**Kick-off: bare frame for a 5-inch FPV racing quadcopter**

Club racers build their own machines and break them weekly. We sell to them through specialist dealers, who want few spares on the hook. We supply the bare frame with its screws. The builder adds motors, propellers, boards, camera and battery.

**It must take**
- four motors: four M3 holes on a 16 mm circle, body 28 mm across, shaft clip below the base up to 6 mm across. Each weighs 38 g with its propeller.
- 127 mm propellers, about 25 mm above the motor seats. They may touch neither each other nor the frame, even at full thrust.
- a board stack on M3 screws, 20 x 20 mm, up to 18 mm high
- a camera 14 mm wide at the front, and an antenna tied on at the rear
- a 200 g battery on a strap 20 mm wide and 3 mm thick

**Targets**
- Full power: 20 N per motor at 32,000 rpm, with the battery pulling 35 N on its strap.
- A motor lifts by no more than 1 mm at full thrust.
- Mass: 60 g at most, screws included.
- Motor diagonal: 210 mm at most. Height: 42 mm at most.
- A broken corner is renewed at the field within five minutes, with one hand tool and without disturbing the boards.
- Use outdoors, on wet grass and concrete.
- Standard metric screws that pilots can buy anywhere.

**Volume and cost**
We plan 1,000 frames a year. Works cost should stay near 20 euros, so that dealers can sell at about 60.

**Means**
We have CNC mills and routers, lathes, a laser cutter, a press brake, printers and a small moulding press. Our suppliers cover sheet and bar in metals, plastics and composites, castings, surface treatment and fasteners.

---

## What loads the frame

Each corner is a cantilever with 20 N at its end. The battery pulls 35 N on its strap. At 32,000 rpm, imbalance shakes every screw at 533 Hz. Crashes have no fixed load, so quick repair matters as much as strength.

The frame has no driven axis. It only holds four rotor axes in place.

## Where the motors stand

Two 127 mm discs side by side need more than 127 mm between axes. I place the motors 131.0 mm apart across and 131.7 mm apart lengthwise, a diagonal of 186 mm.

A stretched X at the 210 mm limit would put them 164 mm apart lengthwise. The free length of each arm would grow from about 62 to 73 mm, and its lift by (73/62)³, or 1.6 times. The near-square X wins.

## A body that gives up one corner

| Layout | For | Against |
|---|---|---|
| One-piece X | fewest parts | one broken corner scraps the frame |
| Four arms on one thick plate | simple | 8.2 mm of plate equals two 2 mm plates set 4.7 mm apart |
| Four arms between two plates | light, arms draw out | more screws |

I take the third. Two upright stiffeners tie the plates into a box, so that they bend together.

The battery hangs underneath. On top it would cover the screws of the lid over the boards. Underneath it meets the concrete first on landing, and the frame has nothing to guard it: a foam pad on its underside has to be added before release.

## Plate material against price and mass

| Plate | Lift at 20 N | Result |
|---|---|---|
| Carbon-epoxy, 60 GPa | 0.3 mm | stiff, but several times the sheet price |
| Aluminium 7075 | under 0.3 mm | about 25 cm³ of flat pieces would weigh 70 g alone |
| Phenolic laminate, 8 GPa | 2.5 mm | cheap and light, too soft |

The lift decides for T700 carbon-epoxy plate, and the 20-euro aim pays for it; by how much has to be costed. Phenolic arms would lift by 20 x 62³ / (3 x 8,000 x 81) = 2.5 mm. At 6.8 mm thick they would reach 1 mm, but they add about 8 g and use up the mass margin. In carbon-epoxy, 5 mm arms lift by 20 x 62³ / (3 x 60,000 x 81) = 0.3 mm. The plate is that stiff only along its fibres, so each arm is routed with its shank along them.

Strength at full thrust is adequate in the shank. The milled root is 8.6 x 4.7 mm where it leaves the plates, so 20 N x 62.5 mm / 31.1 mm³ = 40 MPa, against about 600 MPa.

## Four roots, one arm

Separate roots with two screws each would need eight screws. I let neighbouring roots overlap in a half lap, 2.35 mm deep each, and share the middle screw. That leaves six. Turned over, the same arm fits the opposite hand, so a dealer stocks one spare.

Each root also forks round the end of a stiffener. The flat bottom of the fork stops a new arm within 0.05 mm of its screw holes. A ramp on the tongue lifts it over the neighbour's tongue.

## Clamping that survives without the lid

If the standoffs clamped the arms, opening the lid could loosen them. Six press nuts in the mid plate do it instead. The M3 x 16 screws pass 10.2 mm of plates, arm and nut, and the last 5.8 mm takes the standoff, which locks like a jam nut. Vibration calls for thread lock on the arm, lap and lid screws.

The stiffeners measure 4.6 mm between shoulders against 4.7 mm arm roots, so the arms clamp first. Their tabs press into the mid plate by 0.03 mm. Their feet have 0.04 mm of play in the bottom plate, which can therefore part for an arm change.

## Stack screws that no key reaches

The 20 mm stack pattern lies on the line of the stiffeners, which cover the screw heads. Hexagon heads sit in 5.6 mm notches that stop them turning, so the nuts can be worked from above.

A 20 mm screw leaves 15.6 mm above its nut, too little for an 18 mm stack. A 25 mm screw leaves 20.6 mm and ends 23 mm above the mid plate. With 23 mm standoffs on the 1.5 mm nut flanges, the lid clears it by 1.5 mm.

The standoffs are 5 mm across and 20 mm apart, which leaves 15 mm for the camera.

## How each piece is made

At 1,000 frames a year, routing and turning need no tooling.

| Piece | No. | Material | Process | What it asks of the shape |
|---|---|---|---|---|
| Arm | 4 | carbon-epoxy plate, 5 mm | routed from two sides | root milled on both faces, drilled reliefs in the fork's corners |
| Bottom plate | 1 | carbon-epoxy plate, 2 mm | routed from two sides | countersinks below, lead-ins above |
| Mid plate | 1 | carbon-epoxy plate, 2 mm | routed from two sides | same outline as the bottom plate |
| Top plate | 1 | carbon-epoxy plate, 2 mm | routed from one side | edges broken on top only |
| Stiffener | 2 | carbon-epoxy plate, 2 mm | routed from two sides | ends milled on both faces, drilled inside corners |
| Standoff | 4 | aluminium 7075-T6 | turned, knurled, tapped, anodised | round, worked from both ends |

Sheet thickness scatters by more than these fits allow. The slots for the stiffeners' full thickness are therefore cut to the measured sheets. A dealer's spare cannot be matched that way, so arm roots are milled to 4.7 mm and stiffener ends to 1.8 mm for all frames, at the price of another pass. Arm sheets under 4.8 mm and stiffener sheets under 1.9 mm go back to the supplier.

**Bought:**
- six tinned M3 press nuts
- four M3 x 16 and two M3 x 10 countersunk screws in stainless steel A2-70
- four M3 x 8 aluminium button heads
- four M3 x 25 titanium hexagon screws, which save about 3 g over steel; if cost runs over, stainless steel ones bring the frame to about 57 g by calculation, still within its 60 g
- four nylon nuts

## Wires, antenna and strap

Motor wires are taped along the arms, whose edges are chamfered 0.5 mm. Carbon-epoxy conducts, so the nylon nuts keep the boards 2.4 mm off the mid plate, and no bare solder joint may touch a plate. Two slots in the top plate take the antenna's cable tie. The strap goes up one slot of the bottom plate, over a 7.5 mm bridge and down the other. It is looped in before the plate goes on, or hooked through later by way of the mid plate's centre hole.

## Building and repairing

1. Press the nuts into the mid plate.
2. Turn it over, drop in the stack screws and press the stiffeners over their heads. The notches are off centre, so a reversed stiffener does not go in.
3. Set the bottom plate on the feet.
4. Slide in each arm and fit its long screw loosely. Add the two short screws, then tighten all six to 0.9 N m.
5. Turn the frame upright. Fit the nylon nuts, standoffs and top plate, whose screws take 0.4 N m.

To change an arm, take off the battery, remove two screws from below and ease the neighbour's outer screw by half a turn. The arm is free of the plates after 16 mm.

## Check against the brief

| Target | Verdict |
|---|---|
| Motor lift, 1 mm | met in the arm by calculation: 0.3 mm, which leaves 0.7 mm for plates and joints; whether they keep within it is to be tested |
| 20 N per motor | met in the shank by calculation, 40 of about 600 MPa; laps, plates and endurance to be tested |
| 32,000 rpm | to be tested: motor and arm resonate near 200 Hz, √(61,000 N/m / 0.038 kg) / 2π, or 12,000 rpm, which lies between hover and full power, and pass through it on every run-up; to lift it above full power would take seven times the stiffness, so a limit for the imbalance of motor and propeller has to be worked out before release |
| Propellers clear | at rest 4.0 mm between discs and 2.3 mm to the top plate; at full thrust about 3.7 and 2.1 mm remain by estimate; to be tested |
| Battery pull, 35 N | met: about 20 MPa in the strap bridge and 30 MPa in the bottom plate between its screw rows, against about 600 MPa |
| Mass, 60 g | met by calculation: 54 g, from 25 cm³ of plate at 1.55 g/cm³ and 15.5 g of standoffs, screws and nuts; to be weighed, as sheets 0.2 mm over size add about 2 g, and steel stack screws would then bring it to 59 g |
| Diagonal, 210 mm | met: 186 mm |
| Height, 42 mm | met: 36.9 mm over the screw heads |
| Motor, stack, camera, strap and antenna fits | met for the stack (holes 20 x 20 mm), the strap (slots 22 x 3.5 mm) and the antenna (two tie slots); the motors fit the 16 mm circle, with 6.4 mm for the 6 mm clip, but each motor uses three of its four holes, which the buyer has yet to agree to; the camera has 15 mm for its 14 mm, but nothing holds it: the frame needs a mount, unless the buyer leaves that to the builder |
| Stack, 18 mm high | met at nominal size only: 20.6 mm of screw above the nuts takes 18 mm of stack and a 2.4 mm nut, with 0.2 mm over, but ISO 4017 lets the screw be 0.42 mm short; thin nylon nuts of 1.8 mm have to go under the boards instead |
| Corner repair | to be tested: one 2 mm key undoes the three frame screws, the boards stay in place and the milled root lets a spare from another sheet fit, but the motor must be moved over, and fresh thread lock takes more than five minutes to set, so screws with a dry locking patch have to be tried |
| Wet use | to be tested: blackened screws can rust, so the countersunk screws are stainless A2-70, but wet carbon-epoxy speeds up corrosion of the aluminium and tinned steel that touch it |
| Standard screws | met: ISO and DIN M3 |
| Works cost, 20 euros | not costed; served by one arm for all corners, shared screws and no tooling, but carbon-epoxy costs several times as much as phenolic sheet, and the milled roots take another pass |

**I do not release this frame for flight before the changes named above are made and it has passed the tests.** It is good for fitting up. An arm breaks at about 300 N at the motor, 600 MPa x 31.1 mm³ / 62.5 mm, which a hard crash still exceeds. Carbon-epoxy plate keeps the lift down, at the expense of the cost aim. That stays open until the frame is costed and, if it comes out above 20 euros, the buyer has answered.

Other trade-offs:
- A knock that overcomes the clamp can turn an arm by at least 0.17°, from 0.03 mm of play over 10 mm, and by more because real M3 threads measure a little under 3 mm. That is at least 0.2 mm at the motor.
- Changing a stack screw means removing the bottom plate and a stiffener.
- The lap screws hold by only five threads.
- At 0.9 N m a press nut's flange bears on the carbon-epoxy with about 1,500 N / 10 mm² = 150 MPa, so that torque is to be tested. The stainless screws need the same test: 1,500 N / 5.03 mm² = 298 MPa before twisting is added, against 450 MPa at yield.

design.py (build123d, millimetres) builds the pieces and their assembly, and ends with product, the parts list, where each made piece names the folder of its shop programs. Its other words: bodies: what moves as one, the first standing still; joins: how the copies of a body hold; joints: a tree, each at 0 in the pose drawn; after: joints that move first; lifted: off the floor for this move; stops: copies that meet at the end of a range; order: each copy with the way it comes from, and how far; show: about six seconds of the product at work; comes_out: pulls right out; part_of: the larger machine; yearly: how many are made in a year; spec: the ratings, loads, sizes and flows of such a product; tolerances: datums, sizes and fits that matter, by piece.

FILE: design.py
"""The bare frame of a 5-inch FPV racing quadcopter. The front is toward -y."""
import math

from build123d import *


CARBON_PLATE = "T700 carbon and epoxy plate, woven 0/90"
PLATE_T = 2
PLATE_EDGE = 0.2  # broken where fingers and wires pass
ARM_T = 5
ROOT_T = 4.7  # milled on both faces, so that an arm from any sheet fits between the plates
ROOT_CUT = (ARM_T - ROOT_T) / 2
M3, M3_PITCH = 3, 0.5
CLEAR_D = 3.2  # M3 clearance in the plates
CORNERS = [(1, 1), (-1, 1), (-1, -1), (1, -1)]  # rear right, rear left, front left, front right

# Screw patterns
POST_X, POST_Y = 10, 24  # arm screws and standoffs; a 14 mm nano camera fits between the front pair
STACK_PITCH = 20  # 20 x 20 M3 flight stack
STACK_Y = -1
POSTS = [(a * POST_X, b * POST_Y) for a, b in CORNERS]
LAPS = [(0, POST_Y), (0, -POST_Y)]
STACK = [(a * STACK_PITCH / 2, STACK_Y + b * STACK_PITCH / 2) for a, b in CORNERS]

# Press nut: M3 broaching nut, KF2 pattern
NUT_D, NUT_H = 5.56, 1.5
NUT_HOLE_D = 4.2
NUT_SHANK_D, NUT_SHANK_L = 4.25, 1.5  # the shank is 4.68 over its teeth, which cut into the plate; it is drawn plain
LEAD_IN = 0.3

# Screws
SUNK_HEAD_D, SUNK_RIM = 6, 0.2  # DIN 7991 M3
HEX_FLATS, HEX_HEAD_H, HEX_NUT_H = 5.5, 2, 2.4  # ISO 4017 and ISO 4032 M3
ARM_SCREW_L, LAP_SCREW_L, TOP_SCREW_L, STACK_SCREW_L = 16, 10, 8, 25
KEY, KEY_DEPTH = 2, 1.1

# Standoff
STANDOFF_D, STANDOFF_L = 5, 23
STANDOFF_BORE = M3 - M3_PITCH
STANDOFF_THREAD_L = 8
STANDOFF_LAND = 2  # plain at each end of the knurl
STANDOFF_EDGE = 0.2
KNURL_TEETH, KNURL_TWIST = 16, 110  # long diamonds; degrees over the knurl's length
KNURL_DEPTH, KNURL_W = 0.15, 0.3

# Heights
ARM_Z = PLATE_T
MID_Z = ARM_Z + ROOT_T
DECK_Z = MID_Z + PLATE_T
STANDOFF_Z = DECK_Z + NUT_H
TOP_Z = STANDOFF_Z + STANDOFF_L

# Stiffener, and its slots in both plates
SPINE_X = 10
SPINE_H = ROOT_T - 0.1  # between its shoulders: the arms clamp first
SPINE_END_T, SPINE_END_L = 1.8, 4  # milled on both faces where the arms fork round it
SPINE_END_CUT = (PLATE_T - SPINE_END_T) / 2
MID_TAB_L, END_TAB_L = 8, 2.4
END_TAB_Y = 17.3
FOOT_L = 15  # the two tabs in the bottom plate; they carry the web on under the head notches
TAB_H = PLATE_T - 0.1
TAB_R = 0.4  # leads the tab into its slot
TAB_GRIP = 0.03  # the tabs are pressed into the mid plate, along and across
FOOT_PLAY = 0.04  # the bottom plate slides off the feet
TABS = [(-END_TAB_Y, END_TAB_L), (0, MID_TAB_L), (END_TAB_Y, END_TAB_L)]
SPINE_L = 2 * END_TAB_Y + END_TAB_L
FEET = [(way * (SPINE_L - FOOT_L) / 2, FOOT_L) for way in (-1, 1)]
RELIEF_D, RELIEF_IN = 0.9, 0.3  # drilled in each square inside corner
MOUTH_R = 0.8  # corners of a slot's lead-in
NOTCH_L, NOTCH_R = HEX_FLATS + 0.1, 0.9  # holds a stack screw's hexagon head against turning

# Arm
ARM_ANGLE = 37  # from +x
ARM_REACH = 69.5  # arm screw to motor axis
ARM_CHAMFER = 0.5
ROOT_HOLE_D = M3 + 0.03  # reamed: the two screws locate the arm
MOTOR_HOLE_D = 3.1
ROOT_W, NECK_W = 8.6, 7.4  # the shank tapers
ROOT_L = 7  # the root is milled to here, just past the plates' ears
MOTOR_PCD = 16  # 16 x 16 M3 motor pattern, three of its four holes
MOTOR_HOLE_ANGLES = (45, 135, 225)
LOBE_R, SHOULDER_R, SHAFT_NOTCH_R = 4.3, 5.5, 3.2
TIP_R, TIP_CORNERS = 0.6, [(10.6, 9.8), (8.2, 11.6)]  # crash tip, from the motor axis
HOLLOW_AT, HOLLOW_R = (1, 22.1), 12  # between tip and shoulder
LOBE_BLEND_X, LOBE_BLEND_R = -14.6, 5  # neck to pad, from the motor axis
SHOULDER_BLEND_X, SHOULDER_BLEND_R = -17.2, 6
SIDE_BLEND_X, SIDE_BLEND_R = 8, 10  # root to shank, from the arm screw
END_BLEND_X, END_BLEND_R = 7.8, 8
LAP_L, LAP_PLAY = 9.8, 0.05
TONGUE_IN = 4.5  # from the screws to the tongue's inner edge
TONGUE_R = 0.8
RAMP_L, RAMP_H = 2, 0.6  # on that edge: it rides over the neighbour's tongue as the arm slides in
THROAT_X, THROAT_R = 4, 2  # tongue to fork
PRONG_R, PRONG_Y = 1.25, 15.7  # the root forks round the stiffener's end
FORK_PLAY, FORK_R = 0.05, 0.75  # its flat bottom stops the arm with its holes on the screws

# Bottom and mid plates
EAR_R = 6.3
WAIST_X, WAIST_Y, WAIST_R = 14.2, 11.5, 28
END_Y, END_X, END_R = 29, 4.4, 6
CENTRE_HOLE_D = 9
WINDOW_R = 1.1
NUT_LAND_R = 5.2  # the windows curve round the middle press nuts
SINK_D, SINK_HOLE_D = SUNK_HEAD_D + 2 * SUNK_RIM, 3.6  # 90 degrees, heads flush under the battery; 0.6 of the plate stays as a land
STRAP_X, STRAP_L, STRAP_W = 5.5, 22, 3.5  # a battery strap of up to 20 x 3 goes up one slot of the bottom plate and down the other
STRAP_EDGE = 0.4

# Top plate
TOP_EAR_R = 3.7
TOP_WAIST_X, TOP_WAIST_Y, TOP_WAIST_R = 10.1, 8.5, 30
TOP_FRONT_Y, TOP_FRONT_R = -24, 7
TOP_REAR_Y, TOP_REAR_R = 20.8, 5
HORN_Y, HORN_R = -27.9, 1
TIE_X, TIE_Y, TIE_L, TIE_W = 3, 13.2, 8, 2.1


# An outline is a list of arcs (centre x, centre y, radius), anticlockwise, joined by their common tangents.
# A negative radius is a hollow, and 0 a sharp corner.
def turned(x, y, angle):
    c, s = math.cos(math.radians(angle)), math.sin(math.radians(angle))
    return x * c - y * s, x * s + y * c


def mirrored(arcs):
    return [(-x, y, r) for x, y, r in reversed(arcs)]


def both_sides(arcs):
    """The whole outline from its right half."""
    return arcs + mirrored([arc for arc in arcs if arc[0]])


def half_turn(arcs):
    return [(-x, -y, r) for x, y, r in arcs]


def tangents(arcs):
    """The straight from each arc to the next, as (start, end)."""
    lines = []
    for (x0, y0, r0), (x1, y1, r1) in zip(arcs, arcs[1:] + arcs[:1]):
        heading = math.atan2(y1 - y0, x1 - x0) + math.asin((r0 - r1) / math.hypot(x1 - x0, y1 - y0))
        nx, ny = math.sin(heading), -math.cos(heading)
        lines.append(((x0 + r0 * nx, y0 + r0 * ny), (x1 + r1 * nx, y1 + r1 * ny)))
    return lines


def profile(arcs):
    lines = tangents(arcs)
    with BuildSketch() as sketch:
        with BuildLine():
            for (_, _, r), before, after in zip(arcs, lines[-1:] + lines, lines):
                if r:
                    TangentArc(before[1], after[0], tangent=Vector(before[1]) - Vector(before[0]))
                Line(*after)
        make_face()
    return sketch.sketch


def on_root(x, y, r=0):
    """From the frame's axes to those of the rear right arm, whose origin is its screw and whose x runs along the shank."""
    return *turned(x - POST_X, y - POST_Y, -ARM_ANGLE), r


def reliefs(slots):
    return [(x + a * (width / 2 - RELIEF_IN), y + b * (length / 2 - RELIEF_IN)) for x, y, width, length in slots for a, b in CORNERS]


def on_pad(x, y, r=0):
    """From the motor axis to the arm's origin."""
    return ARM_REACH + x, y, r


MOTOR_HOLES = [on_pad(*turned(MOTOR_PCD / 2, 0, angle))[:2] for angle in MOTOR_HOLE_ANGLES]
LAP_HOLE = on_root(*LAPS[0])[:2]
TONGUE_X = -(LAP_L - LAP_PLAY) / 2
SHOULDER_X = (LAP_L + LAP_PLAY) / 2
FORK_W, FORK_Y = SPINE_END_T + 2 * FORK_PLAY, SPINE_L / 2 + FORK_PLAY
PRONG_IN, PRONG_OUT = (on_root(SPINE_X + side * (FORK_W / 2 + PRONG_R), PRONG_Y, PRONG_R) for side in (-1, 1))
FORK = [on_root(SPINE_X + side * (FORK_W / 2 - FORK_R), FORK_Y - FORK_R, -FORK_R) for side in (-1, 1)]
FORK_RELIEFS = [on_root(SPINE_X + side * (FORK_W / 2 - RELIEF_IN), FORK_Y - RELIEF_IN)[:2] for side in (-1, 1)]
ARM_OUTLINE = [
    on_root(TONGUE_X + TONGUE_R, POST_Y - TONGUE_IN + TONGUE_R, TONGUE_R),  # tongue
    on_root(THROAT_X, POST_Y - TONGUE_IN - THROAT_R, -THROAT_R),
    PRONG_IN, *FORK, PRONG_OUT,
    (SIDE_BLEND_X, -ROOT_W / 2 - SIDE_BLEND_R, -SIDE_BLEND_R),  # shank, lobe side
    on_pad(LOBE_BLEND_X, -NECK_W / 2 - LOBE_BLEND_R, -LOBE_BLEND_R),
    (*MOTOR_HOLES[2], LOBE_R),  # side lobe
    on_pad(0, 0, -SHAFT_NOTCH_R),  # open under the motor's shaft
    (*MOTOR_HOLES[0], LOBE_R),
    *[on_pad(*corner, TIP_R) for corner in TIP_CORNERS],
    on_pad(*HOLLOW_AT, -HOLLOW_R),
    (*MOTOR_HOLES[1], SHOULDER_R),
    on_pad(SHOULDER_BLEND_X, NECK_W / 2 + SHOULDER_BLEND_R, -SHOULDER_BLEND_R),  # shank, tip side
    (END_BLEND_X, ROOT_W / 2 + END_BLEND_R, -END_BLEND_R),
    (0, 0, EAR_R),  # flush with the plates' ear
    on_root(END_X, END_Y + END_R, -END_R),
    on_root(TONGUE_X + TONGUE_R, END_Y - TONGUE_R, TONGUE_R),
]

BODY_OUTLINE = both_sides([
    (END_X, -END_Y - END_R, -END_R),
    (POST_X, -POST_Y, EAR_R),
    (WAIST_X + WAIST_R, -WAIST_Y, -WAIST_R),
    (WAIST_X + WAIST_R, WAIST_Y, -WAIST_R),
    (POST_X, POST_Y, EAR_R),
    (END_X, END_Y + END_R, -END_R),
])
BODY_WINDOW = both_sides([(0, 14.5, WINDOW_R), (2, 18, WINDOW_R), (*LAPS[0], -NUT_LAND_R)])
BODY_WINDOWS = [BODY_WINDOW, half_turn(BODY_WINDOW)]
TAB_SLOTS, FOOT_SLOTS = ([(side * SPINE_X, y, (SPINE_END_T if length == END_TAB_L else PLATE_T) + fit, length + fit) for side in (-1, 1) for y, length in tabs]
                         for tabs, fit in ((TABS, -TAB_GRIP), (FEET, FOOT_PLAY)))
STRAP_SLOTS = [(-STRAP_X, 0), (STRAP_X, 0)]

TOP_OUTLINE = both_sides([
    (0, TOP_FRONT_Y - TOP_FRONT_R, -TOP_FRONT_R),
    (POST_X, HORN_Y, HORN_R),
    (POST_X, -POST_Y, TOP_EAR_R),
    (TOP_WAIST_X + TOP_WAIST_R, -TOP_WAIST_Y, -TOP_WAIST_R),
    (TOP_WAIST_X + TOP_WAIST_R, TOP_WAIST_Y, -TOP_WAIST_R),
    (POST_X, POST_Y, TOP_EAR_R),
    (0, TOP_REAR_Y + TOP_REAR_R, -TOP_REAR_R),
])
SIDE_WINDOW = [(6.4, -9.2, WINDOW_R), (6.4, 7, WINDOW_R), (4.1, 4.4, WINDOW_R), (6, -2.3, 3)]
FRONT_WINDOW = both_sides([(3.4, -18.5, WINDOW_R), (0, -8.2, WINDOW_R)])
TOP_WINDOWS = [SIDE_WINDOW, mirrored(SIDE_WINDOW), FRONT_WINDOW]
TIE_SLOTS = [(-TIE_X, TIE_Y), (TIE_X, TIE_Y)]

# The stiffener lies flat: x along the frame, y up from its lower shoulder
END_TAB_IN, FOOT_IN = SPINE_L / 2 - END_TAB_L, SPINE_L / 2 - FOOT_L
TAB_LOW, TAB_HIGH = -TAB_H + TAB_R, SPINE_H + TAB_H - TAB_R
SPINE_END = [
    (FOOT_IN, 0, 0),
    (FOOT_IN + TAB_R, TAB_LOW, TAB_R),
    (SPINE_L / 2 - TAB_R, TAB_LOW, TAB_R),
    (SPINE_L / 2 - TAB_R, TAB_HIGH, TAB_R),
    (END_TAB_IN + TAB_R, TAB_HIGH, TAB_R),
    (END_TAB_IN, SPINE_H, 0),
]
MID_TAB = both_sides([(MID_TAB_L / 2, SPINE_H, 0), (MID_TAB_L / 2 - TAB_R, TAB_HIGH, TAB_R)])
NOTCH = both_sides([(NOTCH_L / 2 + TAB_R, SPINE_H - TAB_R, TAB_R), (NOTCH_L / 2 - NOTCH_R, SPINE_H - HEX_HEAD_H, -NOTCH_R)])
REAR_NOTCH, FRONT_NOTCH = ([(x + STACK_Y + way * STACK_PITCH / 2, y, r) for x, y, r in NOTCH] for way in (1, -1))
SPINE_OUTLINE = SPINE_END + REAR_NOTCH + MID_TAB + FRONT_NOTCH + mirrored(SPINE_END)
SPINE_RELIEFS = [(side * x, y) for side in (-1, 1) for x, y in (
    (FOOT_IN - RELIEF_IN, -RELIEF_IN), (END_TAB_IN - RELIEF_IN, SPINE_H + RELIEF_IN), (MID_TAB_L / 2 + RELIEF_IN, SPINE_H + RELIEF_IN))]

ON_FLOOR = (Align.CENTER, Align.CENTER, Align.MIN)
HANGING = (Align.CENTER, Align.CENTER, Align.MAX)


def make_arm():
    """One arm serves all four corners: turned over, its tongue laps its neighbour's. Its root is milled to one thickness for all frames."""
    with BuildPart() as arm:
        extrude(profile(ARM_OUTLINE), ARM_T, dir=(0, 0, 1))
        chamfer(arm.edges().filter_by(Plane.XY), ARM_CHAMFER)
        with Locations((ROOT_L, 0, ROOT_CUT - ARM_T), (ROOT_L, 0, ARM_T - ROOT_CUT)):
            Box(ARM_REACH, ARM_REACH, ARM_T, align=(Align.MAX, Align.CENTER, Align.MIN), mode=Mode.SUBTRACT)
        shoulder = Plane((*on_root(SHOULDER_X, POST_Y)[:2], ARM_T / 2), x_dir=(*turned(0, 1, -ARM_ANGLE), 0), z_dir=(*turned(1, 0, -ARM_ANGLE), 0))
        with BuildSketch(shoulder):  # half lap, with its ramp
            Polygon((-TONGUE_IN - RAMP_L, -2 * RAMP_H), (RAMP_L - TONGUE_IN, 0), (LAP_L, 0), (LAP_L, ARM_T), (-TONGUE_IN - RAMP_L, ARM_T), align=None)
        extrude(amount=-2 * LAP_L, mode=Mode.SUBTRACT)
        with Locations((0, 0), LAP_HOLE):
            Hole(ROOT_HOLE_D / 2)
        chamfer(arm.edges(Select.LAST).filter_by(GeomType.CIRCLE), LEAD_IN)
        with Locations(*MOTOR_HOLES):
            Hole(MOTOR_HOLE_D / 2)
        with Locations(*FORK_RELIEFS):
            Hole(RELIEF_D / 2)
    return arm.part


def slot_sketch(slots):
    """The slots that take the stiffeners' tabs, with their corner reliefs."""
    with BuildSketch() as sketch:
        for x, y, width, length in slots:
            with Locations((x, y)):
                Rectangle(width, length)
        with Locations(*reliefs(slots)):
            Circle(RELIEF_D / 2)
    return sketch.sketch


def slot_mouths(slots):
    """What the lead-ins of those slots take out of a plate that lies on z = 0."""
    with BuildPart() as mouths:
        with BuildSketch():
            for x, y, width, length in slots:
                with Locations((x, y)):
                    RectangleRounded(width + 2 * LEAD_IN, length + 2 * LEAD_IN, MOUTH_R)
        extrude(amount=2 * LEAD_IN, both=True)
        chamfer(mouths.edges().group_by(Axis.Z)[-1], 2 * LEAD_IN)
    return mouths.part


def make_bottom_plate():
    with BuildPart() as plate:
        extrude(profile(BODY_OUTLINE), PLATE_T, dir=(0, 0, 1))
        chamfer(plate.edges().filter_by(Plane.XY), PLATE_EDGE)
        with BuildSketch():
            with Locations(*STRAP_SLOTS):
                SlotOverall(STRAP_L, STRAP_W, rotation=90)
        extrude(amount=PLATE_T, mode=Mode.SUBTRACT)
        chamfer(plate.edges(Select.LAST).filter_by(Plane.XY), STRAP_EDGE)
        with Locations(Location((0, 0, PLATE_T), (180, 0, 0))):
            add(slot_mouths(FOOT_SLOTS), mode=Mode.SUBTRACT)
        extrude(slot_sketch(FOOT_SLOTS), PLATE_T, dir=(0, 0, 1), mode=Mode.SUBTRACT)
        with Locations(*[Location((x, y, 0), (180, 0, 0)) for x, y in POSTS + LAPS]):
            CounterSinkHole(SINK_HOLE_D / 2, SINK_D / 2, counter_sink_angle=90)
    return plate.part


def make_mid_plate():
    with BuildPart() as plate:
        extrude(profile(BODY_OUTLINE), PLATE_T, dir=(0, 0, 1))
        chamfer(plate.edges().filter_by(Plane.XY), PLATE_EDGE)
        add(slot_mouths(TAB_SLOTS), mode=Mode.SUBTRACT)
        extrude(slot_sketch(TAB_SLOTS), PLATE_T, dir=(0, 0, 1), mode=Mode.SUBTRACT)
        for window in BODY_WINDOWS:
            extrude(profile(window), PLATE_T, dir=(0, 0, 1), mode=Mode.SUBTRACT)
        Hole(CENTRE_HOLE_D / 2)
        with Locations(*POSTS, *LAPS):
            Hole(NUT_HOLE_D / 2)
        with Locations(*STACK):
            Hole(CLEAR_D / 2)
    return plate.part


def make_top_plate():
    with BuildPart() as plate:
        extrude(profile(TOP_OUTLINE), PLATE_T, dir=(0, 0, 1))
        with BuildSketch():  # for the antenna's cable tie
            with Locations(*TIE_SLOTS):
                SlotOverall(TIE_L, TIE_W, rotation=90)
        extrude(amount=PLATE_T, mode=Mode.SUBTRACT)
        chamfer(plate.edges().group_by(Axis.Z)[-1], PLATE_EDGE)
        for window in TOP_WINDOWS:
            extrude(profile(window), PLATE_T, dir=(0, 0, 1), mode=Mode.SUBTRACT)
        with Locations(*POSTS):
            Hole(CLEAR_D / 2)
    return plate.part


def make_stiffener():
    """Its notches are off centre like the stack: the wrong way round, it stands on the screws' heads and does not go in."""
    with BuildPart() as strip:
        extrude(profile(SPINE_OUTLINE), PLATE_T, dir=(0, 0, 1))
        with Locations(*[(side * SPINE_L / 2, 0, z) for side in (-1, 1) for z in (SPINE_END_CUT - PLATE_T, PLATE_T - SPINE_END_CUT)]):
            Box(2 * SPINE_END_L, SPINE_L, PLATE_T, align=ON_FLOOR, mode=Mode.SUBTRACT)
        with Locations(*SPINE_RELIEFS):
            Hole(RELIEF_D / 2)
    return strip.part


def make_standoff():
    """Diamond-knurled between its lands, and tapped M3 from both ends."""
    with BuildPart() as post:
        Cylinder(STANDOFF_D / 2, STANDOFF_L, align=ON_FLOOR)
        chamfer(post.edges().filter_by(GeomType.CIRCLE), STANDOFF_EDGE)
        Hole(STANDOFF_BORE / 2)
        with Locations(Location((0, 0, STANDOFF_L)), Rotation(180, 0, 0)):
            CounterSinkHole(M3 / 2, M3 / 2 + LEAD_IN, STANDOFF_THREAD_L, 90)
        with BuildSketch(mode=Mode.PRIVATE) as groove:
            Polygon((STANDOFF_D / 2 - KNURL_DEPTH, 0), (STANDOFF_D / 2 + KNURL_DEPTH, -KNURL_W), (STANDOFF_D / 2 + KNURL_DEPTH, KNURL_W), align=None)
        for hand in (1, -1):
            helix = Solid.extrude_linear_with_rotation(groove.sketch.face(), (0, 0, 0), (0, 0, STANDOFF_L - 2 * STANDOFF_LAND), hand * KNURL_TWIST)
            with PolarLocations(0, KNURL_TEETH, start_angle=hand * 90 / KNURL_TEETH):
                add(Pos(Z=STANDOFF_LAND) * helix, mode=Mode.SUBTRACT)
    return post.part


def make_press_nut():
    with BuildPart() as nut:
        Cylinder(NUT_D / 2, NUT_H, align=ON_FLOOR)
        Cylinder(NUT_SHANK_D / 2, NUT_SHANK_L, align=HANGING)
        chamfer(nut.edges().sort_by(Axis.Z)[0], LEAD_IN)
        chamfer(nut.edges().sort_by(Axis.Z)[-1], LEAD_IN / 2)
        with Locations((0, 0, NUT_H)):
            CounterSinkHole(M3 / 2, M3 / 2 + LEAD_IN, counter_sink_angle=90)
    return nut.part


def make_countersunk_screw(length):
    """DIN 7991 M3"""
    with BuildPart() as screw:
        Cylinder(M3 / 2, length, align=HANGING)
        chamfer(screw.edges().sort_by(Axis.Z)[0], LEAD_IN)
        Cylinder(SUNK_HEAD_D / 2, SUNK_RIM, align=HANGING)
        with Locations((0, 0, -SUNK_RIM)):
            Cone(M3 / 2, SUNK_HEAD_D / 2, (SUNK_HEAD_D - M3) / 2, align=HANGING)
        with BuildSketch():
            RegularPolygon(KEY / 2, 6, major_radius=False)
        extrude(amount=-KEY_DEPTH, mode=Mode.SUBTRACT)
    return screw.part


def make_button_screw(length):
    """ISO 7380 M3"""
    head_d, head_h, rim, crown_d, dome_r = 5.7, 1.65, 0.25, 2.6, 3
    with BuildPart() as screw:
        with BuildSketch(Plane.XZ):
            with BuildLine():
                Polyline((crown_d / 2, head_h), (0, head_h), (0, -length), (M3 / 2 - LEAD_IN, -length), (M3 / 2, LEAD_IN - length), (M3 / 2, 0), (head_d / 2, 0), (head_d / 2, rim))
                RadiusArc((head_d / 2, rim), (crown_d / 2, head_h), -dome_r)
            make_face()
        revolve(axis=Axis.Z)
        with BuildSketch(Plane.XY.offset(head_h)):
            RegularPolygon(KEY / 2, 6, major_radius=False)
        extrude(amount=-KEY_DEPTH, mode=Mode.SUBTRACT)
    return screw.part


def hexagon(height):
    """An M3 head or nut, with two flats square to y."""
    with BuildPart() as blank:
        Cylinder(HEX_FLATS / math.sqrt(3), height, align=ON_FLOOR)
        chamfer(blank.edges().filter_by(GeomType.CIRCLE), LEAD_IN)
        with BuildSketch():
            RegularPolygon(HEX_FLATS / 2, 6, major_radius=False)
        extrude(amount=height, mode=Mode.INTERSECT)
    return blank.part


def make_stack_screw():
    """ISO 4017 M3."""
    with BuildPart() as screw:
        Cylinder(M3 / 2, STACK_SCREW_L, align=HANGING)
        chamfer(screw.edges().sort_by(Axis.Z)[0], LEAD_IN)
        add(hexagon(HEX_HEAD_H))
    return screw.part


def make_stack_nut():
    """ISO 4032 M3"""
    with BuildPart() as nut:
        add(hexagon(HEX_NUT_H))
        Hole(M3 / 2)
    return nut.part


if __name__ == "__main__":
    arm, stiffener, standoff = make_arm(), make_stiffener(), make_standoff()
    press_nut, stack_nut = make_press_nut(), make_stack_nut()
    arm_screw, lap_screw = make_countersunk_screw(ARM_SCREW_L), make_countersunk_screw(LAP_SCREW_L)
    top_screw, stack_screw = make_button_screw(TOP_SCREW_L), make_stack_screw()
    swept = Location((POST_X, POST_Y, 0), ARM_ANGLE)
    head_down = (180, 0, 0)
    assembly = Compound(children=[
        Location((0, 0, 0)) * make_bottom_plate(),  # Bottom plate-1
        Location((0, 0, ARM_Z - ROOT_CUT)) * swept * arm,  # Arm-1
        Location((0, 0, MID_Z + ROOT_CUT), (0, 180, 0)) * swept * arm,  # Arm-2
        Location((0, 0, ARM_Z - ROOT_CUT), (0, 0, 180)) * swept * arm,  # Arm-3
        Location((0, 0, MID_Z + ROOT_CUT), (180, 0, 0)) * swept * arm,  # Arm-4
        *[Location((x - PLATE_T / 2, 0, MID_Z - SPINE_H), (90, 90, 0)) * stiffener for x in (SPINE_X, -SPINE_X)],  # Stiffener
        Location((0, 0, MID_Z)) * make_mid_plate(),  # Mid plate-1
        *[Location((x, y, DECK_Z)) * press_nut for x, y in POSTS + LAPS],  # Press nut
        *[Location((x, y, MID_Z), head_down) * stack_screw for x, y in STACK],  # Stack screw
        *[Location((x, y, DECK_Z), 30) * stack_nut for x, y in STACK],  # Stack nut
        *[Location((x, y, 0), head_down) * arm_screw for x, y in POSTS],  # Arm screw, thread lock
        *[Location((x, y, 0), head_down) * lap_screw for x, y in LAPS],  # Lap screw, thread lock
        *[Location((x, y, STANDOFF_Z)) * standoff for x, y in POSTS],  # Standoff
        Location((0, 0, TOP_Z)) * make_top_plate(),  # Top plate-1
        *[Location((x, y, TOP_Z + PLATE_T)) * top_screw for x, y in POSTS],  # Top screw, thread lock
    ])


def copies(piece, count):
    return [f"{piece}-{n + 1}" for n in range(count)]


def tapped(z_from, z_to):
    return {"male": False, "d": M3, "pitch": M3_PITCH, "from": [0, 0, z_from], "to": [0, 0, z_to]}


def sunk_screw(length, grams):
    thread = {**tapped((M3 - SINK_D) / 2, -length), "male": True}
    return {"bought": f"countersunk hexagon socket screw DIN 7991 M3 x {length}, A2-70", "material": "stainless steel", "finish": "stainless steel", "grams": grams, "threads": [thread]}


def held(*points):
    return [{"at": list(point), "place": CLOSE} for point in points]


def held_slots(slots):
    return held(*[(x + a * width / 2, y + b * length / 2, PLATE_T / 2) for x, y, width, length in slots for a, b in ((1, 0), (0, 1), (-1, 0), (0, -1))])


def held_holes(points, d, z, size):
    return [{"at": [x, y, z], "d": d, "size": size, "position": 2 * CLOSE} for x, y in points]


CLOSE = 0.02  # plus or minus, on the faces that locate the arms and stiffeners
ROOT_FACES = [(SPINE_X - FORK_W / 2, FORK_Y - 2 * FORK_R), (SPINE_X + FORK_W / 2, FORK_Y - 2 * FORK_R), (TONGUE_X, POST_Y)]
SPINE_FACES = [(SPINE_L / 2, SPINE_H / 2), (END_TAB_IN, TAB_HIGH - TAB_R), (MID_TAB_L / 2, TAB_HIGH - TAB_R), (FOOT_IN, TAB_LOW + TAB_R), (0, 0), (END_TAB_IN - 1, SPINE_H)]
CARBON = {"material": CARBON_PLATE, "finish": "#484c57 plastic"}
UP, DOWN, FRONT = [0, 0, 1], [0, 0, -1], [0, -1, 0]
MOTOR_X, MOTOR_Y = (post + reach for post, reach in zip(POSTS[0], turned(ARM_REACH, 0, ARM_ANGLE)))
LAP_OUT, ARM_OUT = (360 * length / M3_PITCH for length in (LAP_SCREW_L, ARM_SCREW_L))
EASED = 180  # half a turn frees the plates by 0.25
ARM_PULL = 60  # the root is free of the plates after 16
THRUST = 20  # N, of one motor at full power
BATTERY_PULL = 35  # N, of a 200 g pack on its strap at full power
ARM_SCREW, LAP_SCREW, TOP_SCREW = (f"{name} screw, thread lock" for name in ("Arm", "Lap", "Top"))
ARM_SCREWS, LAP_SCREWS = copies(ARM_SCREW, 4), copies(LAP_SCREW, 2)

product = {
    "name": "FPV racing quadcopter frame",
    "yearly": 1000,
    "part_of": "5-inch FPV racing quadcopter",
    "pieces": {
        "Arm": {"folder": "arm", **CARBON},
        "Bottom plate": {"folder": "bottom_plate", **CARBON},
        "Mid plate": {"folder": "mid_plate", **CARBON},
        "Top plate": {"folder": "top_plate", **CARBON},
        "Stiffener": {"folder": "stiffener", **CARBON},
        "Standoff": {"folder": "standoff", "material": "aluminium 7075-T6", "finish": "#2a2d37 anodised",
                     "threads": [tapped(0, STANDOFF_THREAD_L), tapped(STANDOFF_L, STANDOFF_L - STANDOFF_THREAD_L)]},
        "Press nut": {"bought": "knurled broaching press nut M3, KF2 pattern, tinned steel", "material": "steel", "finish": "tin", "grams": 0.3,
                      "threads": [tapped(NUT_H, -NUT_SHANK_L)]},
        ARM_SCREW: sunk_screw(ARM_SCREW_L, 1),  # 0.9 N m
        LAP_SCREW: sunk_screw(LAP_SCREW_L, 0.67),  # 0.9 N m; five threads in its steel nut
        TOP_SCREW: {"bought": f"ISO7380 M3x{TOP_SCREW_L}", "material": "aluminium 7075-T6", "finish": "#8f8474 anodised", "grams": 0.23},  # 0.4 N m
        "Stack screw": {"bought": f"ISO4017 M3x{STACK_SCREW_L}", "material": "titanium grade 2", "finish": "titanium", "grams": 1},
        "Stack nut": {"bought": "ISO4032 M3", "material": "PA6", "finish": "black plastic", "grams": 0.05},
    },
    # Nothing moves in flight, and the kit has no drives or wiring. The joints are those of an arm change: two screws come out below,
    # the neighbour's is eased, and the arm draws off the stiffener. All four arms change so; only the front right one has joints
    "bodies": {"frame": ["Bottom plate-1"], "lap screw": [LAP_SCREWS[1]], "arm screw": [ARM_SCREWS[3]], "next screw": [ARM_SCREWS[2]], "arm": ["Arm-4"]},
    "joints": [
        {"name": "undo lap screw", "type": "screw", "on": "frame", "moves": "lap screw", "at": [*LAPS[1], 0], "axis": DOWN, "pitch": M3_PITCH,
         "range": [0, LAP_OUT], "comes_out": True, "lifted": True},
        {"name": "undo arm screw", "type": "screw", "on": "frame", "moves": "arm screw", "at": [*POSTS[3], 0], "axis": DOWN, "pitch": M3_PITCH,
         "range": [0, ARM_OUT], "comes_out": True, "lifted": True},
        {"name": "ease next screw", "type": "screw", "on": "frame", "moves": "next screw", "at": [*POSTS[2], 0], "axis": DOWN, "pitch": M3_PITCH,
         "range": [0, ARM_OUT], "comes_out": True, "lifted": True},
        {"name": "change arm", "type": "slide", "on": "frame", "moves": "arm", "at": [*POSTS[3], ARM_Z + ROOT_T / 2], "axis": FRONT,
         "range": [0, ARM_PULL], "comes_out": True, "lifted": True, "after": {"undo lap screw": LAP_OUT, "undo arm screw": ARM_OUT, "ease next screw": EASED}},
    ],
    "stops": [{"joint": "change arm", "at": 0, "between": ["Arm-4", "Stiffener-1"]}],
    "show": [
        {"move": {"undo lap screw": LAP_OUT, "undo arm screw": ARM_OUT, "ease next screw": EASED}, "seconds": 1.5},
        {"move": {"change arm": ARM_PULL}, "seconds": 1.5},
        {"move": {"change arm": 0}, "seconds": 1.5},
        {"move": {"undo lap screw": 0, "undo arm screw": 0, "ease next screw": 0}, "seconds": 1.5},
    ],
    "joins": [[piece, "Mid plate-1", "press"] for piece in copies("Press nut", 6) + copies("Stiffener", 2)],
    "order": [
        {"put": ["Mid plate-1"]},
        {"put": copies("Press nut", 6), "from": UP, "travel": 10},
        # Upside down in a nest: the stack screws hang by their heads, and the stiffeners' feet locate the bottom plate
        {"put": copies("Stack screw", 4), "from": DOWN, "travel": 30},
        {"put": copies("Stiffener", 2), "from": DOWN, "travel": 10},
        {"put": ["Bottom plate-1"], "from": DOWN, "travel": 10},
        # Each arm slides between the plates until its fork stops, and is held while its screw goes in to half a turn short of tight
        *[step for arm, screw, (_, end) in zip(copies("Arm", 4), ARM_SCREWS, CORNERS)
          for step in ({"put": [arm], "from": [0, end, 0], "travel": 25}, {"put": [screw], "from": DOWN, "travel": 20})],
        {"put": LAP_SCREWS, "from": DOWN, "travel": 15},
        # All six are tightened, and the frame is turned upright
        {"put": copies("Stack nut", 4), "from": UP, "travel": 30},
        {"put": copies("Standoff", 4), "from": UP, "travel": 25},
        {"put": ["Top plate-1"], "from": UP, "travel": 10},
        {"put": copies(TOP_SCREW, 4), "from": UP, "travel": 15},
    ],
    "tolerances": {
        "Arm": {"features": held_holes([(0, 0), LAP_HOLE], ROOT_HOLE_D, ARM_T / 4, "H9")
                + held(*[(*on_root(*face)[:2], ARM_T / 4) for face in ROOT_FACES], (*on_root(SHOULDER_X, POST_Y)[:2], 3 * ARM_T / 4),
                        (*on_root(2.5, POST_Y)[:2], ARM_T / 2), (4, 0, ROOT_CUT), (4, 0, ARM_T - ROOT_CUT))},
        "Stiffener": {"features": held(*sorted({(side * x, y, PLATE_T / 2) for x, y in SPINE_FACES for side in (-1, 1)}))
                      + held(*[(side * (SPINE_L / 2 - 1), SPINE_H / 2, z) for side in (-1, 1) for z in (SPINE_END_CUT, PLATE_T - SPINE_END_CUT)])},
        "Mid plate": {"features": held_holes(POSTS + LAPS, NUT_HOLE_D, PLATE_T / 2, "H10") + held_slots(TAB_SLOTS)},
        "Bottom plate": {"features": held_slots(FOOT_SLOTS)},
    },
    "spec": {
        "grams": 54,
        "mates": [["Mid plate-1", f"holes {STACK_PITCH}"], *[[arm, f"PCD {MOTOR_PCD}"] for arm in copies("Arm", 4)]],
        "rpm": 32000,  # of the builder's motors at full power
        "loads": [*[{"on": arm, "newtons": THRUST, "way": UP, "at": [a * MOTOR_X, b * MOTOR_Y, MID_Z + ROOT_CUT]} for arm, (a, b) in zip(copies("Arm", 4), CORNERS)],
                  {"on": "Bottom plate-1", "newtons": BATTERY_PULL, "way": DOWN, "at": [0, 0, PLATE_T]}],
    },
}
